**Product:** a six-axis arc welding robot arm, with its wire feeder and torch fitted

**Who needs it and why**
- System builders who equip fenced welding cells for makers of vehicle parts and steel furniture.
- They bolt the arm down, connect it and expect it to weld on several sides. Their own fitters look after it.

**Goals and targets**
- Payload 10 kg; reach 1,420 mm from the base axis to the wrist centre.
- The payload's centre of mass may lie 200 mm from the wrist centre and 100 mm from the last axis.
- Axis speeds, base to tool: 210, 190, 210, 400, 400 and 600°/s.
- Base swing of at least 300° in all.
- The wire tip returns to a taught point within ±0.1 mm.
- Forearm and wrist at most 125 mm high without the torch, to pass between fixture clamps.
- At most 160 kg with welding gear, for a small forklift.

**Safety and service**
- No axis may drop when the power fails.
- The three large axes need hard end stops.
- The torch cable wears out; a fitter must be able to change it without opening the arm.

**Environment**
- Indoors, with spatter, grinding dust and splashes: IP54.

**It must fit**
- Four M16 floor anchors on a 250 mm square.
- Existing tooling: 63 mm pilot, 42 mm bore, eight M4 and one 4 mm pin on a 53 mm circle.
- A 350 A air-cooled torch with a 28 mm body, and a four-roll feeder of about 5 kg.
- A separate control cabinet: 200 V three-phase, 1 kW on average. Cabinet and welding source are not part of this job.

**Volume, cost and maker**
- 1,500 a year.
- Middle of the market: cost matters, but not ahead of accuracy.
- Built by a machinery maker with its own gear shop, which has no machine for generating curved-tooth bevel or hypoid gears.

---

**What the reach costs at the shoulder**

The worst static case is the arm stretched out level, with 10 kg held 200 mm beyond the wrist centre. I set the shoulder 150 mm ahead of the base axis, make the lower arm 600 mm long, and put the forearm axis 200 mm above the elbow with the wrist 640 mm along it. Reach is 150 + 600 + √(200² + 640²) = 1,420 mm. The 200 mm rise gives the forearm's drive a place to stand.

With estimated masses of 12 kg for the lower arm, 20 for the elbow, 7 for the feeder and its sheet metal, 8 for the forearm and 4 for the wrist, J2 holds (12×0.30 + 20×0.70 + 7×0.62 + 8×1.04 + 4×1.27 + 10×1.47) × 9.81 = 490 N m. The same sum about J3 gives 167 N m. Weight puts no torque on J1, but it swings about 67 kg m².

I could drive J3 from the shoulder through a parallel link. That takes 6.7 kg of motor and reducer off the elbow and saves 6.7 × 0.6 × 9.81 = 39 N m at J2, but the link limits how far the arm folds. I keep the motor at the elbow and pay the 39 N m.

J1 to J3 get bought cycloidal reducers, whose own main bearings carry the links. J2's is rated at 570 N m and J3's at 250. Their motors give more: 9 N m × 144 × 0.8 = 1,040 N m at J2 and 4 × 120 × 0.8 = 384 at J3, so the reducers set the rating. J1 peaks at 1,220 N m, which is 1,220 / 67 = 18 rad/s², or full speed in 0.2 s.

The lower arm hangs on one side of the turret. A fork would need a second bearing in line with the first. One side is enough because the elbow brings the forearm's axis back to the robot's middle plane, and J2's reducer lies only 22 to 82 mm from that plane. The arm is a hollow box, 112 × 58 mm with 10 mm walls. At 345 N m its bending stress is about 5 MPa, so stiffness sets the section, not strength.

**Three axes in a thin forearm**

The J5 and J6 motors could sit behind the elbow, but then two nested shafts nearly 500 mm long must pass through J4, and every turn of J4 would turn J5 and J6 too. A motor in the wrist itself fails on length: it is 86 mm long, and only 100 mm lie between the J5 axis and the flange, which leaves 14 mm for gears and a bearing. So both motors lie in the forearm, where their 2.2 kg costs J3 about 9 N m. Two 60 mm motors stacked between 5 mm walls need 130 mm, over the limit of 125. They lie one behind the other, and the forearm is 112 mm high at most.

In this layout each wrist axis has a ratio of 51 to 71 and at least one right-angle turn. Generated hypoids are out, since the shop can't make them. A single-start worm would waste most of the motor's torque. I use a threaded cylindrical pinion with two or three starts, set off the axis of a flat ring whose teeth follow involutes. Both can be turned, milled, ground and lapped as a pair. The lead angle is 9 to 10°, against a friction angle of 5.7° at a coefficient of 0.1, so the set does not lock itself and passes about 0.6 of the power.

With 0.8 N m motors, J4 gives 0.8 × 71 × 0.6 = 34 N m, close to its rating of 36. It needs 20 for the payload and about 6 for the forearm, which lies to one side of its axis. J5 is rated at 30 N m and needs about 21. J6's teeth limit it to 14 N m, and it needs 10. J6's drive runs along the forearm, through a hypoid set to a shaft on the J5 axis, then through mitre gears and a spur pair to the hollow flange. Tilting J5 therefore also turns J6, and the controller must cancel that.

J4, J5 and J6 each turn on one crossed roller bearing, because one ring takes both thrust and tilting in the least length.

**Materials and making**

The base is cast iron and the turret ductile iron, since weight there does not load J2. The links beyond them are A356; iron with the same walls would weigh 2.7 times as much. At 1,500 a year all of them are sand cast. Cores give the hollow links and gear rooms, and patterns are cheap to alter. The castings carry about 1.5° of draft and about 3 mm of stock on machined faces. Gears are 16MnCr5, case hardened, with their bores and seats ground. Most brackets and the thin covers are laser-cut sheet, and round retainers are turned 6061.

**Wires through turning joints**

A motor on the J1 axis would block the best way for the wires, so J1's motor stands 99 mm to the side and a tube with a 36 mm bore runs up the middle. The wires lie loose for 365 mm between a clip and a gland, so ±170° twists them by 170 / 0.365 = 466° a metre. J4 has a like passage of 430 mm, which makes 442° a metre at ±190°. If only the 275 mm on the axis shares the twist, that becomes 690, close to the 720 that I specify for the cable, so a twisting test must show that the wires last. A riser on each joint adds 110 mm to its free length.

The torch cable stays outside, in a free arch from the feeder on the elbow. The torch sits 162 mm beside the J6 axis, so its hose runs back over the forearm, whose half height is 56 mm. The price is wrist travel: torch and hose meet the forearm well inside the bare wrist's range, and each cell's programs must keep them clear. How much travel is left I have still to work out and put to the buyer.

**Stops, assembly and service**

J1's stop is a 20 mm pin in the turret against a steel finger on the base. It is meant to bend in a crash and be renewed. J2 and J3 run against urethane buffers set in cast lugs.

The base, J1 reducer and turret go together first, then the lower arm. The elbow is built on the bench with J4 and the forearm casting, and then hung on J3. The J6 motor and its shaft go into the forearm, and the finished wrist closes it. Feeder, harness, covers and torch follow. The weak point in service is J6's motor: the wrist, its gear case and the drive shaft must come off before it can be changed.

**Check against the brief**

Reach is met at 1,420 mm. Holding torque for the 10 kg payload is met on calculation at J2 to J6: 490 of 570 N m at J2, 167 of 250 at J3, 26 of 34 at J4, 21 of 30 at J5 and 10 of 14 at J6. The wrist's slim bearings under that load are to be tested. Base swing is met at 340° against 300, and height at 112 mm for the forearm and 104 for the wrist, against 125. The interfaces are met: M16 holes on a 250 mm square, 63 mm pilot, 42 mm bore, eight M4 and a 4 mm pin on a 53 mm circle, a 28 mm torch clamp and a 4.5 kg feeder. Hard stops are met on J1 to J3, though their strength in a crash at full speed, ½ × 67 × 3.67² = 450 J at J1, is still to be worked out and tested. The torch cable change is met: the cable leaves the feeder's bush once its clamp screw is slack, and the torch leaves its clamp by four screws, with no cover of the arm opened.

Single-axis speeds are to be tested; they need up to 5,100 rpm from the motors. J2's back-EMF is then 0.67 / √3 × 477 rad/s = 185 V of the 200; the winding's drop under load must fit in the rest, or J2 needs a winding with fewer turns. With J5 and J6 both at full speed in the bad direction, J6's motor would need 100 × 51 + 67 × 10.5 = 5,800 rpm, which its maker must confirm and which is still to be tested.

Mass is met on estimate at 140 kg of 160, to be confirmed on the scales. Holding without power is to be tested; all six motors have spring brakes, but their torque isn't specified yet: J2's must hold 490 / 144 = 3.4 N m. IP54 and the 1 kW average are also to be tested.

Repeatability is missed wherever the load on J1's, J4's or J5's teeth can reverse, and is to be tested elsewhere; it is my main worry. J5's ring is shimmed to 0.03 mm of play at a radius of 35 mm, and the wire tip is 381 mm from that axis. If the load on the teeth reverses, the tip moves 0.03 × 381 / 35 = 0.3 mm. J4's ring has the same play at 47.5 mm, which with the wrist bent square makes up to 0.03 × 381 / 47.5 = 0.24 mm. J6's 5 arcmin adds 0.1 mm at its 67 mm lever. Weight holds the teeth to one side in most poses, but not in all. The spur pairs at J4's and J5's motors have 0.08 mm of play each. With wheels of 31.2 and 16.4 mm radius, and 20 and 22.5 to 1 at the rings, that adds 0.08 × 381 / (31.2 × 20) = 0.05 mm and 0.08 × 381 / (16.4 × 22.5) = 0.08 mm. J1 has no weight to hold its teeth to one side. At full reach its motor's spur pair makes 0.15 × 1,801 / (78 × 33.5) = 0.10 mm, and its centre gear 0.125 × 1,801 / (30 × 33.5) = 0.22 mm; both must be cut with less play. Before release, springs must take up the play in J4's and J5's rings, in the spur pairs at J4's and J5's motors and in J6's last one, which makes 0.037 × 67 / 29.2 = 0.085 of J6's 0.1 mm. The model still lacks these springs: where they find room, and how strong they must be to keep the teeth together against the payload, I have still to work out. Their friction will take some of the torque in hand at all three axes, and the play left in J6's other gears has still to be worked out.

J4's pinion bearings have an estimated life of 7,000 h at rated torque and top speed, also to be tested. Cost is not worked out.

design.py (build123d, millimetres) builds the pieces and their assembly, and ends with product, the parts list, where each made piece names the folder of its shop programs. Its other words: bodies: what moves as one, the first standing still; joins: how the copies of a body hold; joints: a tree, each at 0 in the pose drawn; stops: copies that meet at the end of a range; couples: gears, screws, belts and cables; cables: drawn only; order: each copy with the way it comes from, and how far; show: about six seconds of the product at work; stands: false if it is held, hung or bolted down; mounted: what a wall, door or bench holds; yearly: how many are made in a year; spec: the ratings, loads, sizes and flows of such a product; drives: what moves each axis; tools: tool points with their payload; harnesses: wires and cables with their ends, holds and runs, cut to length; tolerances: datums, sizes and fits that matter, by piece. Part 1 of 5:

FILE: design.py
"""Six-axis arc welding robot: 10 kg, 1,420 mm reach, with wire feeder and side-mounted MIG torch.

Each link is drawn in its own frame: x forward, y to the robot's left, z up.
"""

import math
from functools import cache
from typing import NamedTuple

from build123d import *


# ---------------------------------------------------------------- kinds of feature


class Holes(NamedTuple):
    """Like holes in a face. Points are (y, z), (x, z) or (x, y), as the face looks along X, Y or Z."""

    face: str
    level: float
    points: list
    d: float
    depth: float
    kind: str = "drill"  # or tap, port (fine thread), ream, recess (flat floor), seat (bored H7, with a lead-in), groove (for an O-ring)


class Flat(NamedTuple):
    """A milled face or pocket: all that stands over the outline, up to a height, is cut away."""

    face: str
    level: float
    outline: list
    height: float


class Turned(NamedTuple):
    """A round piece: (diameter, z) along its outside and its inside, and the diameters that are ground."""

    outside: list
    inside: list = ()
    ground: tuple = ()
    edge: float = 0.4


class Teeth(NamedTuple):
    module: float
    count: int
    start: float
    end: float
    pressure: float = 20
    backlash: float = 0.05  # of a module, off this wheel's teeth

    @property
    def tip(self):
        return round(self.module * (self.count + 2), 2)


class Hypoid(NamedTuple):
    """A high-ratio set: a threaded pinion, off the axis of a ring whose teeth run along involutes and so keep its pitch."""

    teeth: int
    starts: int
    pitch: float
    offset: float  # negative for a left hand
    height: float  # of the pinion's axis over the ring's seat
    base: float  # radius of the involutes' base circle
    ring_d: float
    ring_bore: float  # where the teeth end inside
    gap: float  # depth of the ring's gaps
    pinion_d: float
    tip_at: float  # the pinion's tip, from the ring's axis
    thread: float  # its length

    @property
    def module(self):
        return self.pitch / math.pi

    @property
    def top(self):
        """Of the ring's teeth."""
        return round(self.height - SHIM - self.pinion_d / 2 + HYPOID_DEPTH * self.pitch, 3)


class Sheet(NamedTuple):
    """A blank and its bends (from, to, angle), outermost first; what lies left of a bend's line is folded."""

    thickness: float
    plane: Plane
    outline: list
    holes: list
    bends: list = ()
    windows: list = ()


class Motor(NamedTuple):
    square: float
    body: float
    flange: float
    length: float
    cap_d: float
    cap: float
    pilot: float
    circle: float
    screw: int
    shaft_d: float
    shaft: float
    seat: float
    end_screw: int
    bore: float = 0  # of a hollow shaft


class Reducer(NamedTuple):
    """A two-stage cycloidal reducer; z runs from the carrier's face."""

    d: float
    flange: tuple
    spigot: float
    length: float
    hub: float
    plate: float
    disc: float
    pins: int
    pin_d: float
    throw: float
    bore: float
    cranks: int
    journal: float
    posts: list
    post_d: float
    sun: int
    planet: Teeth
    case_screws: tuple  # points, thread, grip
    carrier_screws: tuple  # points, thread, depth
    dowels: tuple = ()  # in the carrier: points, diameter, depth

    @property
    def crank_radius(self):
        return self.planet.module * (self.sun + self.planet.count) / 2


def polar(radius, angle, about=(0, 0)):
    return about[0] + radius * math.cos(math.radians(angle)), about[1] + radius * math.sin(math.radians(angle))


def circle_of(count, d, first=0.0, about=(0, 0)):
    return [polar(d / 2, first + 360 * k / count, about) for k in range(count)]


def grid(us, vs):
    return [(u, v) for k, u in enumerate(us) for v in vs[:: -1 if k % 2 else 1]]


def oblong(u0, u1, v0, v1, r=0):
    return [(u0, v0, r), (u1, v0, r), (u1, v1, r), (u0, v1, r)]


def disc(d, at=(0, 0)):
    return oblong(at[0] - d / 2, at[0] + d / 2, at[1] - d / 2, at[1] + d / 2, d / 2)


def band(radius, width, start, end, about=(0, 0)):
    """A part of a ring, between two angles."""
    middle, reach = (start + end) / 2, 1 / math.cos(math.radians(end - start) / 2)
    outer, inner = ([(*polar(r, start, about), 0), (*polar(r * reach, middle, about), 0.8 * r), (*polar(r, end, about), 0)] for r in (radius + width / 2, radius - width / 2))
    return outer + inner[::-1]


def hexagon(flats):
    return [(*at, 0) for at in circle_of(6, flats * 2 / math.sqrt(3))]


def octagon(across, corner, r=0):
    a, b = across / 2, across / 2 - corner
    return [(u, v, r) for u, v in ((a, -b), (a, b), (b, a), (-b, a), (-a, b), (-a, -b), (-b, -a), (b, -a))]


def steps(z, *lengths):
    """A stepped profile from z: each (diameter, z at which it ends)."""
    profile = []
    for d, end in lengths:
        profile += [(d, z), (d, end)]
        z = end
    return profile


def seal_track(d, tip, end, cone=(3.5, 5)):
    """A shaft's end that enters a seal against its lip, by a cone to DIN 3760: so much thinner, and so long."""
    return [(d - cone[0], tip), *steps(tip + cone[1], (d, end))]


def centres(a, b):
    return a.module * (a.count + b.count) / 2


def clear(taps, face, level, depth, sink=0, points=None):
    """Clearance holes for the screws of these tapped holes, with counterbores of depth sink."""
    points = points or taps.points
    through = Holes(face, level - sink * int(face[0] + "1"), points, CLEARANCE[taps.d], depth - sink)
    return [Holes(face, level, points, COUNTERBORE[taps.d], sink, "recess"), through] if sink else [through]


def hole_and_slot(dowels, level, play=0.5):
    """For two round dowels: a reamed hole that locates, and a slot, pointing at it, that clocks."""
    (first, second), r = dowels.points, dowels.d / 2
    angle = math.degrees(math.atan2(second[1] - first[1], second[0] - first[0]))
    slot = [(*polar(v, angle + 90, polar(u, angle, second)), r) for u, v, _ in oblong(-r - play, r + play, -r, r)]
    return [dowels._replace(level=level, points=[first]), Flat(dowels.face, level - dowels.depth * int(dowels.face[0] + "1"), slot, dowels.depth)]


def sealed(seat, gap=0):
    """A seat with a recess at its mouth, in which the flange that closes it, or stands a gap off, squeezes an O-ring."""
    width, depth = GLAND[0], GLAND[1] - gap
    return [seat._replace(d=seat.d + 2 * width, depth=depth, kind="recess"), seat._replace(level=seat.level - depth * int(seat.face[0] + "1"), depth=seat.depth - depth)]


def mastering(face, level, at):
    """With an axis at zero, the two pins of its gauge enter such a hole on either side of it; its encoder is then set."""
    return Holes(face, level, [at], 4, 5, "ream")


def greased(port, reach):
    """A plug's port, and its passage into a gear room."""
    return [port, port._replace(d=6, depth=reach, kind="drill")]


def cradles(taps):
    """The hollows in a stop lug's ends, and the tapped holes that keep a buffer in each."""
    return [taps._replace(level=taps.level - BUFFER[1], d=BUFFER[0], depth=BUFFER[1], kind="recess"), taps]


def setback(t, angle=90):
    """From a bend's line to the corner of its outer faces; the inner radius is one thickness."""
    return 2 * t * math.tan(math.radians(angle / 2)) - math.radians(angle) * t * (1 + BEND_K) / 2


# ---------------------------------------------------------------- standards

PITCH = {3: 0.5, 4: 0.7, 5: 0.8, 6: 1, 8: 1.25, 10: 1.5, 12: 1.75}
TAP_DRILL = {3: 2.5, 4: 3.3, 5: 4.2, 6: 5, 8: 6.8, 10: 8.5, 12: 10.2}
CLEARANCE = {3: 3.4, 4: 4.5, 5: 5.5, 6: 6.6, 8: 9, 10: 11, 12: 13.5}
COUNTERBORE = {3: 6.5, 4: 8, 5: 10, 6: 11, 8: 14, 10: 18}
CAP_HEAD = {3: (5.5, 2.5), 4: (7, 3), 5: (8.5, 4), 6: (10, 5), 8: (13, 6), 10: (16, 8), 12: (18, 10)}  # ISO 4762: head, key
BUTTON_HEAD = {3: (5.7, 2), 4: (7.6, 2.5), 5: (9.5, 3), 6: (10.5, 4)}  # ISO 7380
KEYS = {8: (2, 1.2), 10: (3, 1.8), 12: (4, 2.5), 14: (5, 3), 19: (6, 3.5)}  # DIN 6885 by shaft: width, depth in the shaft
END_SCREWS = {8: 3, 10: 4, 12: 5}  # by shaft
END_WASHERS = {3: (3.2, 9, 1), 4: (4.3, 12, 1.6), 5: (5.3, 15, 2)}  # DIN 7349: bore, outside, thickness
WASHERS = {6: (6.4, 12, 1.6)}  # ISO 7089
PORT_PITCH, PORT_PLUG = 1, 8  # DIN 906: pitch, length
CORD, GLAND = 1.5, (2, 1.2)  # an O-ring, and the width and depth of its room: squeezed 20 %
SHIM = 0.15  # the middle thickness; each is chosen at assembly, to set a mesh or take up end play
PRESSER_GAP = 0.15  # left open under a retainer, so that its screws clamp the narrowest bearing (0 to -0.12)
END_PLAY = 0.01  # left by the shim under a spigot whose flange is screwed down solid
NUTS = {4: (7, 3.2), 5: (8, 4.7), 6: (10, 5.2)}  # ISO 4032: flats, height
RING_TERMINAL = 0.9
DRILL_POINT = 140
TAP_RUN_OUT = 2.5  # pitches drilled below a thread
LEAD_IN = 0.5
SLIP, WIDE_SLIP = 0.04, 0.12  # come off a pilot
NIP = 0.012  # an N7 seat grips its bearing by so much
SHAFT_NIP = 0.008  # a k5 seat or an m6 pin is so much over its size
DIAMOND_PLAY, DIAMOND_LAND, DIAMOND_FLANK = 0.03, 0.25, 30  # a diamond pin's head: under its size, its two lands as a share of that, and its flats' angle; its hole may lie 0.06 nearer or further
DIAMOND_NIP = 0.018  # its p6 shank is tight in any H7 hole, so that it keeps its angle
EDGE_BREAK = 0.3  # round the large castings' milled faces; where a cut runs out on the cast skin, its edge is filed before painting
BEND_K = 0.38
DRAFT = 1.5
STOCK = 3  # on cast faces that are machined
CENTRE = [(0, 0)]

# ---------------------------------------------------------------- axes

SHOULDER = (150, 450)
LOWER_ARM = 600
ELBOW_RISE = 200
FOREARM = 640
FLANGE_AT = 100
POSE = {"J1": 0, "J2": -19, "J3": 10, "J4": 0, "J5": 98, "J6": 0}  # from upright arm and straight wrist; + is forward and down
# The controller's limits; the hard stops of J1 to J3 stand just beyond them. J3 counts from the lower arm, and with J2 covers 500 degrees from the level.
TRAVEL = {"J1": (-170, 170), "J2": (-90, 160), "J3": (-175, 75), "J4": (-190, 190), "J5": (-190, 190), "J6": (-360, 360)}

# ---------------------------------------------------------------- motors and gearing

J1_MOTOR = Motor(130, 118, 14, 132, 96, 42, 95, 145, 8, 19, 30, 27, 6)
J2_MOTOR = Motor(130, 126, 14, 118, 122, 40, 110, 145, 8, 19, 20, 17, 5)
J3_MOTOR = Motor(90, 88, 10, 124, 86, 36, 80, 100, 6, 14, 22, 19, 5)
WRIST_MOTOR = Motor(60, 58, 6, 62, 58, 24, 50, 70, 4, 8, 23.8, 12.8, 3)
J5_MOTOR = WRIST_MOTOR._replace(shaft_d=10, shaft=6, seat=16, bore=8)  # its shaft is hollow, with a keyway and a tapped floor, for a pinion's shank
MOTOR_PILOT = 3

J1_PINION_TEETH = Teeth(1.5, 28, -65, -49)
CENTRE_WHEEL_TEETH = Teeth(1.5, 104, 74, 88)
CENTRE_SUN_TEETH = Teeth(1.25, 48, 52, 61)
J2_INPUT_TEETH = Teeth(1, 14, -47, -37, 25)
J3_INPUT_TEETH = Teeth(0.8, 15, -84, -75, 25)
MOTOR_PINION_TEETH = Teeth(0.8, 22, 5, 13)
J4_WHEEL_TEETH = Teeth(0.8, 78, 7, 15)
J5_INPUT_TEETH = Teeth(0.8, 14, -24, -16, 25)
J5_WHEEL_TEETH = Teeth(0.8, 41, 5, 13, 25)
TRANSFER_TEETH = Teeth(0.8, 28, 5, 13)
# J6's spur pair is cut with 0.048 of play, of which the gear's press fit takes 0.011. With 0.015 in the shimmed mitres that is 5 arcmin at the flange.
J6_PINION_TEETH = Teeth(0.8, 15, 43, 56, 25, 0.03)
J6_GEAR_TEETH = J6_PINION_TEETH._replace(count=73)
MITRE = Teeth(1.5, 16, 7.6, 15, 20, 0.005)  # from the apex; with 5.5 of face it bears 3 N m rated at 950 MPa
MITRE_ROOT = 0.9  # the teeth are stubs, 0.8 of a module over the pitch cone and 1 under it; a gap narrows to this share below its involutes

# Each set is lapped as a pair and its ring shimmed to 0.03 of play. Three to six teeth bear at once, in the middle of their flanks.
J4_SET = Hypoid(60, 3, 2.7, -25, 26, 25.73, 110, 80, 2.1, 17.8, 29, 22)
J5_SET = Hypoid(45, 2, 3.2, -22, 14, 22.87, 80, 60, 2.36, 13.8, 20, 15)
J6_SET = Hypoid(21, 2, 2.8, 8.5, 19, 9.32, 48, 36, 2.05, 11.8, 14, 10)
HYPOID_DEPTH, HYPOID_CLEARANCE, HYPOID_LAND = 0.55, 0.08, 0.14  # of the pitch: working depth, under the ring's tips, on the pinion's crest
RING_FLANK, PINION_FLANK, PINION_CROWN = 30, 29, 50  # two pressure angles, and the radius that keeps the load off the tips
HYPOID_LAG = 0.08  # of a gap behind its crest; the two flanks touch on either side of the pinion's lowest line

J1_CASE_POINTS = circle_of(12, 198, 90)[1:]  # none under the motor's pinion
J1_CARRIER_POINTS = circle_of(6, 120, 30)
J1_DRAIN_AT = polar(68, 240)  # a grease hole through carrier and discs
J1_REDUCER = Reducer(216, (7, 55), 180, 51, 159, 19, 10, 52, 5, 1, 46, 3, 16, circle_of(3, 104, 60), 26, CENTRE_SUN_TEETH.count, Teeth(1.25, 30, 53, 60), (J1_CASE_POINTS, 8, 22), (J1_CARRIER_POINTS, 12, 17))
J2_REDUCER = Reducer(160, (4, 47), 128, 50, 115, 17, 10, 40, 5, 1, 18, 2, 14, [polar(35, a) for a in (65, 115, 245, 295)], 19, J2_INPUT_TEETH.count, Teeth(1, 50, 51, 60, 25), (circle_of(12, 146, 15), 6, 20), (circle_of(8, 86, 22.5), 10, 15), (circle_of(2, 86, 90), 10, 12))
J3_REDUCER = Reducer(124, (5, 33), 98, 42, 87, 15, 8, 40, 4, 0.8, 20, 2, 10, [polar(26, a) for a in (65, 115, 245, 295)], 14, J3_INPUT_TEETH.count, Teeth(0.8, 45, 43, 50, 25), (circle_of(16, 111, 11.25), 5, 15), (circle_of(8, 62, 22.5), 8, 14), (circle_of(2, 62, 90), 8, 10))

J1_MOTOR_AT = (0, centres(J1_PINION_TEETH, CENTRE_WHEEL_TEETH))
J4_BEARING_X = 146
J4_PINION_AT = (J4_BEARING_X - J4_SET.height, -J4_SET.offset)
J4_MOTOR_AT = polar(centres(MOTOR_PINION_TEETH, J4_WHEEL_TEETH), 180, J4_PINION_AT)
J5_BEARING_Y = -66
J5_PINION_AT = (J5_BEARING_Y - J5_SET.height, -J5_SET.offset)
J6_PINION_AT = (J5_BEARING_Y - J6_SET.height, -J6_SET.offset)
J5_MOTOR_AT = polar(centres(J5_INPUT_TEETH, J5_WHEEL_TEETH), -42, J5_PINION_AT)
J6_SHAFT_AT = polar(centres(TRANSFER_TEETH, TRANSFER_TEETH), -70, J6_PINION_AT)
J6_MOTOR_AT = polar(centres(TRANSFER_TEETH, TRANSFER_TEETH), 51, J6_SHAFT_AT)
COUNTERSHAFT_AT = (-centres(J6_PINION_TEETH, J6_GEAR_TEETH), 0)

# Bearings and lip seals: bore, outside, width. The seals are of the slim series.
CENTRE_BEARING, J4_BEARING, J5_BEARING, J6_BEARING = (50, 65, 7), (80, 120, 16), (60, 76, 8), (50, 66, 8)
BALL_BEARINGS = {"6001": (12, 28, 8), "7201 B": (12, 32, 10), "7901": (12, 24, 6), "7902": (15, 28, 7), "698": (8, 19, 6), "688": (8, 16, 5)}
TAPER_BEARING, TAPER_CUP = (20, 42, 15), (33, 12, 14)  # 32004; its cup's least bore, width and angle
WAVE_SPRING, WAVE_SPRING_NIP = (58, 64.6, 0.6, 2.8), 0.2  # bore, outside, strip, working height; 5 high when free, it presses with 100 N
NEEDLE_BEARING, NEEDLES = (15, 21, 12), (20, 2)  # HK1512; count and diameter
J1_SEAL, J4_SEAL, PIPE_SEAL, J5_SEAL = (42, 55, 7), (90, 110, 8), (45, 55, 5), (65, 75, 4)
SHAFT_SEAL, J6_CASE_SEAL, J6_SEAL, J6_REAR_SEAL = (10, 18, 4), (10, 26, 7), (55, 65, 5), (45, 52, 4)
BUFFER = (20, 30, 6, 23)  # diameter, height, screw, grip; it lies in the hollow end of a cast lug, which takes the blow
CABLE_GLAND, GLAND_BODY = (32, 1.5, 8), (36, 7, 31)  # EN 62444: thread, pitch, its length; flats, height of the hexagon and in all
BUNDLES = {"J1": 16, "J4": 7.5}  # across the wires that pass each hollow axis
CABLE_WAY, CABLE_GUIDE = 36, (32, 8, 40, 3)  # a bushing that keeps the wires off a bore's lip: bore, length, collar's diameter and thickness; its gripping ribs are drawn flat
CLIP_WIDTH, CLIP_BAND, CLIP_REACH = 12, 1.5, 8

# ---------------------------------------------------------------- base

BASE_HEIGHT, BASE_WALL, BASE_CEILING, BASE_LEDGE = 205, 12, 184, 18
BASE_FOOT = [(-134, -120, 66), (120, -120, 62), (120, 120, 62), (-134, 120, 66)]
BASE_CROWN = [(-129, -109, 56), (109, -109, 78), (109, 109, 78), (-129, 109, 56)]
ANCHOR_SQUARE, LUG_HEIGHT = 250, 22
BASE_LUG = [(90, -66, 6), (195, -17, 18), (195, 17, 18), (90, 66, 6)]  # along a diagonal
BASE_PAD = oblong(-143, -100, -72, 72, 6)
BASE_OPENING = 170
J1_FACE = 202
# J1's stop: a spring pin in the turret meets a steel finger on the base. The finger holds 2.5 times the drive's peak, and in a crash bends and is renewed.
STOP_PIN_AT, STOP_PIN = (34, 126), (20, 60, 35, 4)  # ISO 8752: diameter, length, depth, wall
STOP_PIN_NIP = 0.08  # sold 0.7 over size, and drawn as driven in
STOP_X, STOP_Y, STOP_T = -STOP_PIN_AT[0], -116, 20
STOP_PLATE = [(STOP_X + side * x, z, r) for side in (1, -1) for x, z, r in [(37, 138, 5), (37, 204, 5), (9.5, 214, 11), (9.5, 254, 2)][::side]]
STOP_PAD = oblong(STOP_X - 42, STOP_X + 42, STOP_Y - 7, -96, 6)
STOP_FACE = Flat("-Y", STOP_Y, oblong(STOP_X - 54, STOP_X + 54, 134, 216, 11), 4)
STOP_TAPS = Holes("-Y", STOP_Y, grid((STOP_X - 25, STOP_X + 25), (150, 186)), 10, 19, "tap")
BASE_SOLE = Flat("-Z", 0, oblong(-150, 150, -150, 150), STOCK)
BASE_TOP = Flat("+Z", BASE_HEIGHT, oblong(-140, 112, -112, 112), STOCK)
BASE_REAR = Flat("-X", -135, oblong(-75, 75, 0, BASE_HEIGHT), 8)
BASE_WINDOW = oblong(-53, 53, 42, 172, 10)
ANCHOR_FACES = Holes("+Z", LUG_HEIGHT + 1, grid(*[(-ANCHOR_SQUARE / 2, ANCHOR_SQUARE / 2)] * 2), 31, 3, "recess")
ANCHOR_HOLES = Holes("-Z", 0, ANCHOR_FACES.points, 18, LUG_HEIGHT + 1)  # for M16 anchors
BASE_BORE = Holes("+Z", J1_FACE, CENTRE, 88, 22, "recess")
BASE_BACK_FACE = Holes("-Z", BASE_CEILING - STOCK, CENTRE, 144, STOCK, "recess")
J1_CARRIER_HOLES = Holes("+Z", J1_FACE, J1_CARRIER_POINTS, CLEARANCE[12], J1_FACE - BASE_CEILING)
J1_DRAIN_GLAND = Holes("+Z", J1_FACE, [J1_DRAIN_AT], 13, GLAND[1], "recess")
J1_DRAIN_PORT = Holes("-Y", STOP_Y, [(J1_DRAIN_AT[0], 188)], 8, 11, "port")
STOP_PLATE_CUTS = [*clear(STOP_TAPS, "-Y", STOP_Y - STOP_T, STOP_T), Holes("-Y", STOP_Y - STOP_T, J1_DRAIN_PORT.points, 11, STOP_T)]
FLOOR_RECESS = Holes("-Z", 0, CENTRE, 200, 12, "recess")
FLOOR_TAPS = Holes("-Z", 12, circle_of(4, 186, 45), 5, 9, "tap")
PANEL_TAPS = Holes("-X", -135, grid((-60, 60), (32, 82, 132, 182)) + grid((0,), (32, 182)), 4, 9, "tap")
BASE_CUTS = [
    BASE_SOLE, BASE_TOP, BASE_REAR, ANCHOR_FACES, ANCHOR_HOLES, Holes("+Z", BASE_HEIGHT, CENTRE, J1_REDUCER.hub, BASE_HEIGHT - J1_FACE, "seat"), BASE_BORE, J1_CARRIER_HOLES, FLOOR_RECESS, FLOOR_TAPS, PANEL_TAPS,
    J1_DRAIN_GLAND, J1_DRAIN_GLAND._replace(d=6, depth=16, kind="drill"), *greased(J1_DRAIN_PORT, 54.5), STOP_FACE, STOP_TAPS, mastering("-X", BASE_REAR.level, (0, 14)),
]

# Floor plate, board and connector plate
BOARD_AT, BOARD_SIZE, BOARD_POST = (8, 48), (76, 40, 1.6), 10
BOARD_HOLES = grid((-34, 34), (-16, 16))
POST_POINTS = [(BOARD_AT[0] + u, BOARD_AT[1] + v) for u, v in BOARD_HOLES]
EARTH_AT, DRAIN_AT, DRAIN_PLUG = (-58, 16), (0, -60), (8, 13, 4)  # the plug's hole, and its head's diameter and height
# A bracket holds the harness upright on J1's axis
CLIP_BRACKET_X, CLIP_BRACKET_FOLD = BUNDLES["J1"] / 2 + CLIP_BAND, FLOOR_TAPS.level + setback(3)
CLIP_BRACKET_SCREWS = Holes("-Z", FLOOR_TAPS.level, grid((28,), (-18, 2)), 5, 0)
BASE_CLIP_HOLE = Holes("-X", CLIP_BRACKET_X, [(-BUNDLES["J1"] / 2 - CLIP_REACH, 60)], CLEARANCE[5], 3)
CLIP_BRACKET = Sheet(3, Plane.YZ.offset(CLIP_BRACKET_X), oblong(-27, 11, -12, 68, 4), [*clear(CLIP_BRACKET_SCREWS, "-Z", FLOOR_TAPS.level, 3), BASE_CLIP_HOLE], [((13, CLIP_BRACKET_FOLD), (-29, CLIP_BRACKET_FOLD), 90)])
FLOOR_PLATE = Sheet(3, Plane.XY.offset(9), oblong(-99, 99, -99, 99, 99), [*clear(FLOOR_TAPS, "-Z", 9, 3), Holes("-Z", 9, POST_POINTS, 3.4, 3), Holes("-Z", 9, [*CLIP_BRACKET_SCREWS.points, EARTH_AT], 5.5, 3), Holes("-Z", 9, [DRAIN_AT], DRAIN_PLUG[0], 3)])
GASKET, GASKET_FREE = 1.2, 1.5  # squeezed 20 %
FOAM, FOAM_FREE = 2, 3  # closed-cell EPDM, squeezed a third by 40 kPa
GASKET_SLEEVE = (4.3, 6, FOAM)  # round each screw in a foam gasket; the cover is drawn down on it
PANEL_X = BASE_REAR.level - GASKET - 3
SOCKET_AT, SOCKET_SIZE, SOCKET_FLANGE = (32, 107), (43, 115, 29), 6  # the hood's levers, 56 across, clear the battery box
SOCKET_HOLES = grid((-16, 16), (-51.5, 51.5))  # size 16 B bulkhead housing: 32 x 103
SOCKET_POINTS = [(SOCKET_AT[0] + u, SOCKET_AT[1] + v) for u, v in SOCKET_HOLES]
BATTERY_AT, BATTERY_BOX, CELL = (-28, 107), (55, 120, 28), (26, 50)  # IEC LR14 cells
BATTERY_HOLES, BATTERY_THREAD, BATTERY_WINDOW = [(0, -55), (0, 55)], 11, 18
BATTERY_POINTS = [(BATTERY_AT[0] + u, BATTERY_AT[1] + v) for u, v in BATTERY_HOLES]
PANEL_OUTLINE = oblong(-68, 68, 24, 190, 6)
PANEL_GASKET = Sheet(GASKET_FREE, Plane.YZ.offset(BASE_REAR.level - GASKET_FREE), PANEL_OUTLINE, clear(PANEL_TAPS, "+X", BASE_REAR.level, GASKET_FREE), windows=[BASE_WINDOW])
CONNECTOR_PLATE = Sheet(3, Plane.YZ.offset(PANEL_X), PANEL_OUTLINE, [Holes("-X", PANEL_X, PANEL_TAPS.points + SOCKET_POINTS + BATTERY_POINTS, 4.5, 3), Holes("-X", PANEL_X, [BATTERY_AT], BATTERY_WINDOW, 3)], windows=[oblong(SOCKET_AT[0] - 17.5, SOCKET_AT[0] + 17.5, SOCKET_AT[1] - 43, SOCKET_AT[1] + 43, 2)])
BATTERY_OUTLINE = oblong(*(middle + side * (size / 2 + 1) for middle, size in zip(BATTERY_AT, BATTERY_BOX) for side in (-1, 1)), 4)
BATTERY_GASKET = Sheet(FOAM_FREE, Plane.YZ.offset(PANEL_X - FOAM_FREE), BATTERY_OUTLINE, [Holes("+X", PANEL_X, BATTERY_POINTS, GASKET_SLEEVE[1], FOAM_FREE), Holes("+X", PANEL_X, [BATTERY_AT], BATTERY_WINDOW, FOAM_FREE)])

# ---------------------------------------------------------------- turret

TURRET_SOLE, TURRET_D, TURRET_RIM, TURRET_DECK, J1_PAD_Z = 257, 220, 301, 311, 340
J1_PAD = [(-70, 32, 6), (-34, 32, 6), (0, 54, 44), (34, 32, 6), (70, 32, 6), (66, 165, 26), (-66, 165, 26)]
TURRET_WALL = [(46, 262, 0), (134, 254, 30), (233, 366, 70), (233, 533, 56), (67, 533, 56), (67, 420, 100), (46, 330, 60)]
WALL_Y = (-32, 12)
TURRET_BUTTRESS = [(52, 280, 0), (140, 270, 10), (208, 350, 8), (140, 361, 30), (106, 374, 30), (78, 401, 8), (58, 388, 10)]
TURRET_ROOM = (166, 292, 88, 304)  # gear room and its ceiling, motor well and its floor
J2_MOTOR_Y, J2_CASE_Y, J2_FACE, J2_BUFFER_Y = 15, -35, -82, -55
TURRET_BOTTOM = Flat("-Z", TURRET_SOLE, oblong(-112, 140, -112, 167), 7)
J1_MOTOR_FACE = Flat("+Z", J1_PAD_Z, oblong(-82, 80, 31, 177, 11), 7)
J2_MOTOR_FACE = Flat("+Y", J2_MOTOR_Y, oblong(78, 222, 378, 522), STOCK)
J2_CASE_FACE = Holes("-Y", J2_BUFFER_Y - STOCK, [SHOULDER], 166, J2_CASE_Y - J2_BUFFER_Y + STOCK, "recess")
J1_CASE_TAPS = Holes("-Z", TURRET_SOLE, J1_CASE_POINTS, 8, 16, "tap")
STOP_PIN_HOLE = Holes("-Z", TURRET_SOLE, [STOP_PIN_AT], STOP_PIN[0], STOP_PIN[2], "ream")
J1_MOTOR_TAPS = Holes("+Z", J1_PAD_Z, circle_of(4, J1_MOTOR.circle, 45, J1_MOTOR_AT), 8, 14, "tap")
TUBE_FACE = Holes("+Z", TURRET_DECK + 8, CENTRE, 76, 8, "recess")
TUBE_SEAT = Holes("+Z", TURRET_DECK, CENTRE, 44, 2, "seat")  # the mouth of its bore
# The upper centre bearing floats in its seat. A wave spring bears on its outer ring alone, and takes up 1 mm either way in the stack through the reducer
CENTRE_BEARING_Z = 291
CENTRE_SEAT = Holes("-Z", CENTRE_BEARING_Z + 1, CENTRE, CENTRE_BEARING[1], CENTRE_BEARING[2] - 1 + WAVE_SPRING[3], "seat")
TUBE_BORE = Holes("-Z", CENTRE_SEAT.level + CENTRE_SEAT.depth, CENTRE, TUBE_SEAT.d, 11, "seat")  # bored in line with the seat
TUBE_TAPS = Holes("+Z", TURRET_DECK, [polar(31, a) for a in (30, 150, 270)], 4, 5, "tap")
TURRET_POST_AT, POST_HEIGHT = (8, -88), 50
TURRET_POST_FACE = Holes("+Z", TURRET_DECK, [TURRET_POST_AT], 16, 9, "recess")
TURRET_POST_TAP = Holes("+Z", TURRET_DECK - TURRET_POST_FACE.depth, [TURRET_POST_AT], 5, 8, "tap")
WALL_CLIP_FACE = Holes("+Y", WALL_Y[1] + 1, [(98, 343)], 44, 3, "recess")
WALL_CLIP_TAP = Holes("+Y", WALL_Y[1] - 2, [(98, 336)], 5, 10, "tap")
J1_GREASE_PORT = Holes("+Y", 165, [(-6, 288)], 10, 11, "port")
J2_GREASE_PORT = Holes("+Z", 533, [(SHOULDER[0], -8)], 8, 11, "port")
J1_MOTOR_SEAT = Holes("+Z", J1_PAD_Z, [J1_MOTOR_AT], J1_MOTOR.pilot, 5, "seat")
J2_MOTOR_SEAT = Holes("+Y", J2_MOTOR_Y, [SHOULDER], J2_MOTOR.pilot, 5, "seat")
J2_MOTOR_TAPS = Holes("+Y", J2_MOTOR_Y, circle_of(4, J2_MOTOR.circle, 45, SHOULDER), 8, 14, "tap")
J2_CASE_TAPS = Holes("-Y", J2_CASE_Y, circle_of(12, 146, 15, SHOULDER), 6, 12, "tap")
J2_STOP, J2_LUG = (100, 35, 16), (221.5, 248.5)  # the arm's rib: radius, half angle, width; the ends of the turret's lug
J2_BUFFER_TAPS = Holes("-Y", J2_BUFFER_Y, [polar(J2_STOP[0], a, SHOULDER) for a in J2_LUG], BUFFER[2], 14, "tap")
TURRET_CUTS = [
    TURRET_BOTTOM, Holes("-Z", TURRET_SOLE, CENTRE, J1_REDUCER.spigot, 7, "seat"), CENTRE_SEAT, TUBE_BORE, J1_CASE_TAPS, STOP_PIN_HOLE,
    J1_MOTOR_FACE, *sealed(J1_MOTOR_SEAT), Holes("+Z", 304, [J1_MOTOR_AT], 50, 37, "recess"), J1_MOTOR_TAPS,
    TUBE_FACE, *sealed(TUBE_SEAT), TUBE_TAPS, TURRET_POST_FACE, TURRET_POST_TAP,
    *greased(J1_GREASE_PORT, 44), *greased(J2_GREASE_PORT, 36), mastering("-X", -TURRET_D / 2, (0, 285)), mastering("-Y", J2_BUFFER_Y - STOCK, (SHOULDER[0], 320)),
    J2_MOTOR_FACE, *sealed(J2_MOTOR_SEAT), J2_MOTOR_TAPS, WALL_CLIP_FACE, WALL_CLIP_TAP,
    J2_CASE_FACE, Holes("-Y", J2_CASE_Y, [SHOULDER], J2_REDUCER.spigot, 7, "seat"), Holes("-Y", J2_CASE_Y + 7, [SHOULDER], 120, 9, "recess"), J2_CASE_TAPS, *cradles(J2_BUFFER_TAPS),
]

# Round pieces of J1, J2 and J3
TUBE_FLANGE = (72, 5)
RISER_SEAT = Holes("+Z", 0, CENTRE, 40, 4.5, "seat")
RISER_MOUTH = RISER_SEAT.d + 2 * GLAND[0]
CABLE_TUBE = Turned(
    seal_track(J1_SEAL[0], -112, -14) + steps(-10, (TUBE_SEAT.d - SLIP, 0), TUBE_FLANGE),
    steps(-112, (CABLE_WAY, TUBE_FLANGE[1] - RISER_SEAT.depth), (RISER_SEAT.d, TUBE_FLANGE[1] - GLAND[1]), (RISER_MOUTH, TUBE_FLANGE[1])), (J1_SEAL[0], TUBE_SEAT.d - SLIP),
)
CABLE_TUBE_CUTS = clear(TUBE_TAPS, "+Z", TUBE_FLANGE[1], TUBE_FLANGE[1])
# A riser on J1 and one on J4 lengthen the stretch in which the wires twist; a gland closes each
RISER_LENGTH, RISER_BORE = 110, CABLE_GLAND[0] - CABLE_GLAND[1]
RISER_THREAD = (RISER_LENGTH - CABLE_GLAND[2] - 3, RISER_LENGTH)
CABLE_RISER = Turned(steps(-4, (RISER_SEAT.d - SLIP, 0), TUBE_FLANGE, (40, RISER_LENGTH)), steps(-4, (RISER_BORE, RISER_THREAD[0]), (CABLE_GLAND[0], RISER_LENGTH)))
CABLE_RISER_CUTS = clear(TUBE_TAPS, "-Z", 0, TUBE_FLANGE[1])
CENTRE_GEAR = Turned(steps(44, (50, 51), (54, 52), (CENTRE_SUN_TEETH.tip, 61), (56.6, 74), (53.06, CENTRE_BEARING_Z - J1_FACE), (50, 95.5)), steps(44, (44, 95.5)), (50, 53.06))
CENTRE_WHEEL = Turned(steps(74, (CENTRE_WHEEL_TEETH.tip, 88)), steps(74, (53, 88)), (53,))  # a piece of its own, to let the hob run out; its fit holds five times the peak torque
J1_PINION = Turned(steps(-65, (J1_PINION_TEETH.tip, -49), (32, -4)), steps(-65, (6.6, -30), (19, -4)), (19,))
J2_INPUT_GEAR = Turned(steps(-47, (J2_INPUT_TEETH.tip, -37), (11.4, -24), (18.6, -23.5)) + steps(-18.5, (30, -4)), steps(-47, (5.5, -20), (19, -4)), (19,))
J3_INPUT_GEAR = Turned(steps(-84, (J3_INPUT_TEETH.tip, -75), (9.9, -27), (24, -4)), steps(-84, (5.5, -22), (14, -4)), (14,))

# ---------------------------------------------------------------- lower arm

J2_HUB, J3_HUB, ARM_WALL = 86, 67, 10
# z, half width, outer y, inner y, outer and inner corner radius
ARM_ROWS = [(0, 86, -126, -88, 26, 4), (45, 82, -143, -88, 32, 5), (100, 73, -163, -88, 28, 7), (130, 67, -171, -106, 24, 10), (165, 61, -176, -120, 20, 12), (230, 56, -178, -120, 18, 13),
            (430, 53, -178, -120, 18, 13), (485, 54, -176, -118, 18, 12), (525, 59, -170, -99, 20, 7), (560, 64, -162, -95, 22, 5), (600, 67, -151, -95, 24, 4)]
ARM_FLATS = 83  # two small flats on the hub for the vise's jaws
ARM_TIPS = (-102, -124)  # outer y at the two ends
ARM_HOLLOW, ARM_GEAR_ROOM = (95, 520), 84
ARM_CORE_HOLES = Holes("+Y", -120, [(0, z) for z in (166, 308, 450)], 40, 11, "seat")
J2_PAD_Y, J3_PAD_Y, ARM_STRIP_Y, J2_RIB_Y, J3_RIB_Y = -80, -92, -180, -61, -67
J3_STOP = (82, 22, 14)
ARM_STRIP = (36, 172, 448)  # half width, from, to
ARM_WELL = Holes("-Y", -150, CENTRE, 108, 50, "recess")
J2_CARRIER_HOLES = Holes("+Y", J2_FACE, J2_REDUCER.carrier_screws[0], CLEARANCE[10], 22)
J2_DOWEL_HOLES = Holes("+Y", J2_FACE, *J2_REDUCER.dowels[:2], 20, "ream")
# Steel rings spread the full preload of the carriers' class 12.9 screws on the aluminium
J2_THRUST_RING = Sheet(3, Plane.XY, disc(106), [J2_CARRIER_HOLES._replace(face="-Z", level=0, depth=3)], windows=[disc(66)])
J3_CASE_TAPS = Holes("+Y", J3_PAD_Y, [(x, LOWER_ARM + z) for x, z in J3_REDUCER.case_screws[0]], 5, 12, "tap")
ARM_COVER_TAPS = Holes("-Y", ARM_STRIP_Y, grid((-27, 27), (225, 310, 395)), 4, 8, "tap")
ARM_CLIP_TAPS = Holes("-Y", ARM_STRIP_Y, [(16.5, 190), (16.5, 430)], 5, 8, "tap")
J3_GREASE_FACE = Holes("-Y", -156, [(18, LOWER_ARM)], 20, 12, "recess")
J3_GREASE_PORT = Holes("-Y", -144, J3_GREASE_FACE.points, 8, 11, "port")
J2_DRAIN_PORT = Holes("-Y", ARM_WELL.level + ARM_WELL.depth, CENTRE, 8, 11, "port")
J2_CARRIER_GLAND = Holes("+Y", J2_FACE, CENTRE, 30, GLAND[1], "recess")
ARM_RIB_FACE = Flat("+Y", J2_RIB_Y, oblong(-66, 66, 72, 112), STOCK + 1)
ARM_J2_FACE = Holes("+Y", J2_RIB_Y + STOCK, CENTRE, 2 * J2_STOP[0] - J2_STOP[2], J2_RIB_Y + STOCK - J2_PAD_Y, "recess")
ARM_J3_FACE = Holes("+Y", J3_RIB_Y, [(0, LOWER_ARM)], 2 * J3_STOP[0] - J3_STOP[2], J3_RIB_Y - J3_PAD_Y, "recess")
ARM_STRIP_FACE = Flat("-Y", ARM_STRIP_Y, oblong(-40, 40, ARM_STRIP[1] - 3, ARM_STRIP[2] + 3), STOCK)
ARM_CUTS = [
    ARM_RIB_FACE, ARM_J2_FACE, ARM_J3_FACE, Holes("+Y", J2_PAD_Y, CENTRE, J2_REDUCER.hub, 2, "seat"), J2_CARRIER_GLAND, J2_CARRIER_HOLES, J2_DOWEL_HOLES, Holes("+Y", ARM_CORE_HOLES.level + 10, ARM_CORE_HOLES.points, 42, 10, "recess"), ARM_CORE_HOLES,
    Holes("+Y", J3_PAD_Y, [(0, LOWER_ARM)], J3_REDUCER.spigot, 10, "seat"), Holes("+Y", J3_PAD_Y - 10, [(0, LOWER_ARM)], 90, 11, "recess"), Holes("+Y", J3_PAD_Y - 21, [(0, LOWER_ARM)], 24, 4, "recess"), J3_CASE_TAPS,
    ARM_STRIP_FACE, ARM_WELL, ARM_COVER_TAPS, ARM_CLIP_TAPS, J3_GREASE_FACE, *greased(J3_GREASE_PORT, 32), *greased(J2_DRAIN_PORT, 19), *(mastering("-Y", ARM_STRIP_Y, (-27, z)) for z in (182, 438)),
]
CORE_PLUG = (40, 8, 1.2, 3)  # DIN 443 cup: diameter, height, wall, and how far it is sunk
CORE_PLUG_NIP = 0.09  # sold 0.25 over size, set in sealant, and drawn as driven in
ARM_COVER_T, ARM_COVER_HALF, ARM_COVER_HEIGHT = 1.5, 18, 24
ARM_COVER_BENDS = (ARM_COVER_HALF - setback(ARM_COVER_T), ARM_COVER_HALF + ARM_COVER_HEIGHT - 3 * setback(ARM_COVER_T))
ARM_COVER = Sheet(
    ARM_COVER_T, Plane.XZ.offset(ARM_COVER_HEIGHT - ARM_COVER_T - ARM_STRIP_Y), oblong(-53, 53, 212, 408, 4), clear(ARM_COVER_TAPS, "+Y", ARM_STRIP_Y, ARM_COVER_T),
    [((side * x, 310 + side * 98), (side * x, 310 - side * 98), angle) for x, angle in zip(ARM_COVER_BENDS[::-1], (90, -90)) for side in (1, -1)],
)

# ---------------------------------------------------------------- elbow

ELBOW_REAR, ELBOW_FRONT, ELBOW_SOLE, ELBOW_TOP, SHELF_TOP = 62, 162, 60, 290, 112
LUG_Y, ELBOW_PARTING = (-61, -26), -32
J3_FACE = -59
J4_AXIS = (0, ELBOW_RISE)
GEAR_BOX_SECTION = [(-64, 40, 0), (76, 40, 0), (76, 92, 8), (62, 104, 10), (62, 138, 12), (85, 162, 12), (85, 236, 14), (36, 286, 4), (34, 300, 0), (-34, 300, 0), (-36, 286, 4), (-85, 236, 14), (-85, 162, 12), (-50, 132, 12), (-50, 102, 8), (-64, 92, 6)]
GEAR_BOX_SIDE = oblong(ELBOW_REAR - 4.8, ELBOW_FRONT + 4.8, ELBOW_SOLE - 4, ELBOW_TOP + 3, 3)
ELBOW_LUG = [(-49, -49, 18), (76, -49, 30), (122, -30, 20), (163, 64, 0), (-49, 72, 0)]
ELBOW_SHELF = oblong(-43, 70, 62, SHELF_TOP + 3.8, 8)
SHELF_Y = 50
ELBOW_POCKETS = [(oblong(-31, 20, 74, 102, 8), 38), (oblong(44, 88, 87, 108, 8), 44), (oblong(96, 150, 94, 126, 8), -8)]  # outline, floor
J4_ROOM, J4_WHEEL_ROOM = 113, 68
ELBOW_FRONT_FACE = Flat("+X", ELBOW_FRONT, oblong(-88, 88, 50, 296), 5)
ELBOW_REAR_FACE = Flat("-X", ELBOW_REAR, oblong(-98, 98, SHELF_TOP + 4, 306, 11), 5)
ELBOW_TOP_FACE = Flat("+Z", ELBOW_TOP, oblong(56, 168, -38, 38), STOCK + 1)
ELBOW_SOLE_FACE = Flat("-Z", ELBOW_SOLE, oblong(22, 178, -20, 88, 11), 5)
LUG_OUTER_FACE = Holes("-Y", LUG_Y[0] - STOCK, CENTRE, 128, STOCK, "recess")
ELBOW_BRACKET_FACE = Flat("-Y", LUG_Y[0], oblong(76, 178, 62, 128, 8), STOCK)
LUG_INNER_FACE = Flat("+Y", LUG_Y[1], oblong(-62, 49, -62, 49, 11), STOCK)
J3_MOTOR_SEAT = Holes("+Y", LUG_Y[1], CENTRE, J3_MOTOR.pilot, 21, "seat")
J3_MOTOR_TAPS = Holes("-Y", LUG_Y[0], circle_of(4, J3_MOTOR.circle, 45), 6, 37, "tap")
J3_CARRIER_HOLES = Holes("-Y", J3_FACE, J3_REDUCER.carrier_screws[0], CLEARANCE[8], 13)
J3_DOWEL_HOLES = Holes("-Y", J3_FACE, *J3_REDUCER.dowels[:2], 13, "ream")
J3_THRUST_RING = Sheet(3, Plane.XY, disc(78), [J3_CARRIER_HOLES._replace(face="-Z", level=0, depth=3)], windows=[disc(44)])
J3_DRAIN_PORT = Holes("-X", ELBOW_LUG[0][0], [(-37, 0)], 8, 11, "port")
J3_LUG = (15, 65)  # the ends of the stop lug
J3_BUFFER_TAPS = Holes("-Y", LUG_Y[0], [polar(J3_STOP[0], a) for a in J3_LUG], BUFFER[2], 14, "tap")
ELBOW_BRACKET_TAPS = Holes("-Y", LUG_Y[0], [(88, 76), (108, 76)], 5, 11, "tap")
J4_RETAINER_TAPS = Holes("+X", ELBOW_FRONT, circle_of(8, 138, 22.5, J4_AXIS), 5, 12, "tap")
J4_COVER_TAPS = Holes("-X", ELBOW_REAR, circle_of(6, 130, 0, J4_AXIS), 5, 11, "tap")
J4_PLATE_TAPS = Holes("-Z", ELBOW_SOLE, [(68, 64), (120, 67), (152, 60), (152, -4), (67, -5.5)], 5, 12, "tap")
J4_PLATE_DOWELS = Holes("-Z", ELBOW_SOLE, [(82, 64), (143, -5.5)], 4, 9, "ream")  # a round and a diamond pin set the motor pinion's mesh
# J4's pinion runs in two taper roller bearings, face to face and preloaded by a shim: 3.6 kN equivalent on C 24 kN, 7,000 h at rated torque and top speed
J4_PINION_Z, J4_PINION_STACK = 83, 55
J4_PINION_SEAT = Holes("-Z", J4_PINION_Z, [J4_PINION_AT], TAPER_BEARING[1] - NIP, J4_PINION_STACK + SHIM, "seat")
J4_PINION_TAPS = Holes("-Z", J4_PINION_Z, circle_of(3, 54, 90, J4_PINION_AT), 4, 9.5, "tap")
J4_GREASE_PORT = Holes("+Y", 85, [(112, 228)], 10, 11, "port")
J4_VENT_PORT = Holes("+Z", ELBOW_TOP, [(112, 0)], 8, 11, "port")
J4_WHEEL_VENT_PORT = Holes("-Y", LUG_Y[0], [(126, 75)], 8, 11, "port")
J4_RETAINER_SEAT = Holes("+X", ELBOW_FRONT, [J4_AXIS], 126, 4, "seat")
J4_COVER_SEAT = Holes("-X", ELBOW_REAR, [J4_AXIS], 114, 4, "seat")
J3_CARRIER_GLAND = Holes("-Y", J3_FACE, CENTRE, 80, GLAND[1], "groove")
STAY_TAPS, STAY_SPACER = Holes("-X", ELBOW_REAR, [(-22, 279), (22, 279)], 6, 14, "tap"), (6.4, 12, 10)
MOTOR_COVER_TAPS = Holes("+X", ELBOW_FRONT, [(-46, 67), (44, 67)], 4, 8, "tap")
MOTOR_COVER_SIDE_TAP = Holes("+Y", 76, [(84, 68)], 4, 8, "tap")
ELBOW_SEAM = Flat("+X", ELBOW_FRONT - 1, oblong(-58, 70, 104, 107.5, 1.7), 1)
EQUIPMENT_TAPS = [Holes("+Y", 76, [(70, 83)], 5, 9.5, "tap"), Holes("+Y", 85, [(74, 185)], 5, 9.5, "tap")]  # closed by screws
SHELF_FACE = Flat("+Z", SHELF_TOP, oblong(-56, 38, -76, 62, 11), STOCK + 1)
STAND_TAPS = Holes("+Z", SHELF_TOP, grid((4, 28), (-22, 20)), 6, 14, "tap")
REAR_CLIP_FACE = Holes("-X", -44, [(18, 88)], 38, 4, "recess")
REAR_CLIP_TAP = Holes("-X", -40, [(26, 88)], 5, 11, "tap")
SHELF_CLIP_TAP = Holes("+Z", SHELF_TOP, [(-28, -36)], 5, 7, "tap")

ELBOW_CUTS = [
    ELBOW_FRONT_FACE, *sealed(J4_RETAINER_SEAT, PRESSER_GAP), Holes("+X", ELBOW_FRONT - 4, [J4_AXIS], J4_BEARING[1], J4_BEARING[2] - 4, "seat"), Holes("+X", J4_BEARING_X, [J4_AXIS], J4_ROOM, 26, "recess"), J4_RETAINER_TAPS, MOTOR_COVER_TAPS, ELBOW_SEAM,
    ELBOW_REAR_FACE, *sealed(J4_COVER_SEAT), Holes("-X", ELBOW_REAR + 4, [J4_AXIS], J4_ROOM, 54, "recess"), J4_COVER_TAPS, STAY_TAPS, REAR_CLIP_FACE, REAR_CLIP_TAP,
    ELBOW_TOP_FACE, Holes("+Z", ELBOW_TOP, grid((87, 137), (-22, 22)), 6, 12, "tap"), *greased(J4_VENT_PORT, 36), SHELF_FACE, STAND_TAPS, SHELF_CLIP_TAP,
    ELBOW_SOLE_FACE, Holes("-Z", ELBOW_SOLE, [J4_PINION_AT], J4_WHEEL_ROOM, J4_PINION_Z - ELBOW_SOLE, "recess"), Holes("-Z", ELBOW_SOLE, [J4_MOTOR_AT], 24, 21, "recess"),
    J4_PINION_SEAT, Holes("-Z", J4_PINION_Z + J4_PINION_STACK, [J4_PINION_AT], 36, 3, "recess"), Holes("-Z", J4_PINION_Z + J4_PINION_STACK + 3, [J4_PINION_AT], 22, 23), J4_PLATE_TAPS, J4_PLATE_DOWELS, J4_PINION_TAPS,
    LUG_OUTER_FACE, Holes("-Y", LUG_Y[0], CENTRE, J3_REDUCER.hub, 2, "seat"), J3_CARRIER_GLAND, J3_CARRIER_HOLES, J3_DOWEL_HOLES, J3_MOTOR_TAPS, *cradles(J3_BUFFER_TAPS),
    ELBOW_BRACKET_FACE, ELBOW_BRACKET_TAPS, *greased(J4_WHEEL_VENT_PORT, 53.5), J3_DRAIN_PORT, mastering("-Y", LUG_Y[0], (146, 75)),
    LUG_INNER_FACE, *sealed(J3_MOTOR_SEAT), Holes("+Y", LUG_Y[1] - J3_MOTOR_SEAT.depth, CENTRE, 34, 13, "recess"), *greased(J4_GREASE_PORT, 40), MOTOR_COVER_SIDE_TAP, *EQUIPMENT_TAPS,
]

# J4's pieces
J4_HUB_RELIEF = 0.3  # its shoulder stands clear of the forearm, which seats only on the end face, round the screws
J4_HUB = Turned(steps(J4_BEARING_X, (80, ELBOW_FRONT + SHIM), (90, 178 - J4_HUB_RELIEF), (80 - SLIP, 180)), steps(J4_BEARING_X, (54, 149.5), (46, 165), (CABLE_WAY, 180)), (46, 54, 80 - SLIP, 80, 90))
J4_PIPE = Turned(seal_track(PIPE_SEAL[0], 50, 70) + steps(70, (44, 149), (46.07, 165)), steps(50, (39, 165)), (PIPE_SEAL[0], 46.07))
J4_RETAINER = Turned([*steps(158.2, (126 - WIDE_SLIP, ELBOW_FRONT + PRESSER_GAP), (154, 175)), (150, 177)], steps(158.2, (121, ELBOW_FRONT), (104, 169), (110, 177)))
J4_RETAINER_CUTS = clear(J4_RETAINER_TAPS, "+Z", 177, 15, 5.5, circle_of(8, 138, 22.5))
J4_RISER_X = 40
J4_COVER = Turned(
    steps(J4_RISER_X, (74, 54), (144, ELBOW_REAR), (114 - WIDE_SLIP, 65.5)),
    steps(J4_RISER_X, (RISER_MOUTH, J4_RISER_X + GLAND[1]), (RISER_SEAT.d, J4_RISER_X + RISER_SEAT.depth), (48, 60.5), (PIPE_SEAL[1], 65.5)),
)
J4_RISER_TAPS = Holes("-Z", J4_RISER_X, [at[::-1] for at in TUBE_TAPS.points], 4, 10.5, "tap")
J4_COVER_CUTS = [*clear(J4_COVER_TAPS, "-Z", 54, 8, 4, circle_of(6, 130)), J4_RISER_TAPS]
J4_RING = Turned(steps(-3, (54 - SLIP, 0), (94, 1), (J4_SET.ring_d, J4_SET.top)), steps(-3, (47, 10), (J4_SET.ring_bore, J4_SET.top)), (54 - SLIP,), 0.3)
J4_PINION = Turned(steps(0, (J4_SET.pinion_d, J4_SET.thread), (14, 32), (20 + SHAFT_NIP, 48), (25, 73), (20 + SHAFT_NIP, 88), (12, 102.8)), (), (20 + SHAFT_NIP, 12))
J4_WHEEL = Turned(steps(0, (25, J4_WHEEL_TEETH.start), (J4_WHEEL_TEETH.tip, J4_WHEEL_TEETH.end)), steps(0, (12, J4_WHEEL_TEETH.end)), (12,), 0.3)
MOTOR_PINION = Turned(steps(0, (12.6, 5), (MOTOR_PINION_TEETH.tip, 13)), steps(0, (8, 13)), (8,), 0.3)
J4_PINION_PLATE = Sheet(4, Plane.XY.offset(J4_PINION_Z - 4), disc(64, J4_PINION_AT), clear(J4_PINION_TAPS, "+Z", J4_PINION_Z, 4), windows=[disc(36, J4_PINION_AT)])
J4_PLATE, J4_PLATE_Z, J4_PLATE_SINK = oblong(47, 160, -13, 74, 6), 51.5, 3
J4_PLATE_BOSS, J4_BOSS_HEIGHT = disc(J4_WHEEL_ROOM - 2, J4_PINION_AT), 2  # it stands in the wheel's room, and keeps the motor's two tapped holes there blind
J4_MOTOR_TAPS = Holes("-Z", J4_PLATE_Z, circle_of(4, WRIST_MOTOR.circle, 45, J4_MOTOR_AT), 4, 7.2, "tap")
J4_MOTOR_SEAT = Holes("-Z", J4_PLATE_Z, [J4_MOTOR_AT], WRIST_MOTOR.pilot, 3.5, "seat")
J4_WHEEL_PORT = Holes("-Z", J4_PLATE_Z, [(128, 50)], 8, 12.5, "port")
J4_PLATE_CUTS = [
    *sealed(J4_MOTOR_SEAT), Holes("-Z", J4_PLATE_Z + 3.5, [J4_MOTOR_AT], 21, 8, "recess"), J4_MOTOR_TAPS, J4_WHEEL_PORT,
    *clear(J4_PLATE_TAPS, "-Z", J4_PLATE_Z, ELBOW_SOLE - J4_PLATE_Z, J4_PLATE_SINK), J4_PLATE_DOWELS._replace(level=J4_PLATE_Z),
]
ELBOW_CLIP_AT, HOSE_CLIP_AT, ELBOW_BRACKET_TOP = (102, -101), (163, -101), 96
ELBOW_BRACKET = Sheet(4, Plane.XZ.offset(-LUG_Y[0]), [(80, 67, 3), (118, 67, 3), (118, 104, 3), (168, 104, 3), (178, 140, 3), (80, 140, 3)], [*clear(ELBOW_BRACKET_TAPS, "+Y", LUG_Y[0], 4), Holes("+Z", ELBOW_BRACKET_TOP, [ELBOW_CLIP_AT, HOSE_CLIP_AT], 5.5, 4)], [((80, ELBOW_BRACKET_TOP - setback(4)), (180, ELBOW_BRACKET_TOP - setback(4)), 90)])

# The J4 motor's cover: a slanting front with a tab above, a floor and one side
COVER_T, COVER_SLANT, COVER_CREASE, COVER_FRONT, COVER_Y = 1.2, 24, 48, 93, (-21, 76)
COVER_PLANE = Plane((ELBOW_FRONT + COVER_T, 0, COVER_CREASE), x_dir=(0, 1, 0), z_dir=(polar(1, COVER_SLANT)[0], 0, -polar(1, COVER_SLANT)[1])).offset(-COVER_T)
COVER_FOLD = COVER_Y[1] + COVER_T - setback(COVER_T)
COVER_SIDE = [COVER_PLANE.to_local_coords(Vector(x, 0, z)) for x, z in ((120, -35), (47, -35), (47, 58), (72, 75), (159, 75), (158, 50))]
MOTOR_COVER = Sheet(
    COVER_T, COVER_PLANE,
    [(COVER_Y[0], -168, 3), (73, -168, 3), (73, -87, 0.6), (79, -87, 0), *((COVER_FOLD - setback(COVER_T) + COVER_T - p.Z, p.Y, 2) for p in COVER_SIDE), (79, -4, 0), (73, -4, 0.6), (73, 27, 3), (-58, 27, 3), (-58, 9, 3), (COVER_Y[0], 9, 2)],
    [*clear(MOTOR_COVER_TAPS, "-X", ELBOW_FRONT, COVER_T), *clear(MOTOR_COVER_SIDE_TAP, "-Y", COVER_Y[1], COVER_T)],
    [((COVER_FOLD, 60), (COVER_FOLD, -180), -90), ((-60, -setback(COVER_T, COVER_SLANT)), (74, -setback(COVER_T, COVER_SLANT)), -COVER_SLANT),
     ((74, setback(COVER_T, 90 - COVER_SLANT) - COVER_FRONT), (-60, setback(COVER_T, 90 - COVER_SLANT) - COVER_FRONT), COVER_SLANT - 90)],
)

# ---------------------------------------------------------------- forearm

FOREARM_ROOT, FOREARM_END, WRIST_SEAM, FOREARM_WALL = 178, 497, 526, 5
# x, half height, outer y, inner y, outer and inner corner radius
FOREARM_ROWS = [(172, 56, -56, 56, 53, 53), (196, 56, -58, 54, 51, 52), (236, 56, -84, 36, 30, 38), (276, 55, -101, 10, 14, 22), (330, 55, -101, -15, 12, 13), (420, 53.5, -101, -18, 12, 12), (503, 52, -101, -18, 12, 12)]
FOREARM_HOLLOW, FOREARM_BORE = (200, 480), 44
WRIST_SECTION = oblong(-101, -18, -52, 52, 12)  # 4 higher than the wrist, for the walls round its screws
HATCH_Y = -16
HATCH_PAD = oblong(333, 491, -46, 46, 8)
HATCH = oblong(346, 478, -35, 35, 10)
FOREARM_ROOT_FACE = Flat("-X", FOREARM_ROOT, oblong(-58, 58, -58, 58), 6)
FOREARM_END_FACE = Flat("+X", FOREARM_END, oblong(-103, -14, -54, 54), 6)
HATCH_FACE = Flat("+Y", HATCH_Y, oblong(331, 508, -66, 66, 11), 6)
J6_CASE_PAD = Flat("+Y", -94, oblong(366, 402, -34, 18, 11), 3)
FOREARM_MOUTH = Flat("+X", 478, oblong(-95, -29, -39, 39, 10.5), 19)
FOREARM_TAPS = Holes("-X", FOREARM_ROOT + 2, circle_of(8, 64, 22.5), 6, 14, "tap")
WRIST_TAPS = Holes("+X", FOREARM_END, grid((-91, -28), (-44, 44)), 6, 13, "tap")
THROUGH_TAPS, CASE_TAPS = (WRIST_TAPS._replace(points=points) for points in (WRIST_TAPS.points[:2], WRIST_TAPS.points[2:]))
WRIST_STUD = (6, 65, 12, 18)  # DIN 835: thread, length, threaded ends; no screw so long would pass the wrist's hub
FLANGE_TAPS = Holes("+X", WRIST_SEAM, [(-37.5, -24), (-37.5, 24)], 6, 13, "tap")  # their heads stand beside the tool flange's sweep
WRIST_DOWELS = Holes("+X", FOREARM_END, [(-50, -45.5), (-50, 45.5)], 5, 9, "ream")
HATCH_TAPS = Holes("+Y", HATCH_Y, grid((342, 482), (-40, 40)), 4, 10, "tap")
J6_CASE_FACES = Holes("-Y", -102, [(382, -10), (394, 5)], 11, 2.5, "recess")
J6_CASE_DOWELS = Holes("-Y", -101, [(394, -10), (381, 5)], 6, 10, "ream")  # they line the case up with the wrist
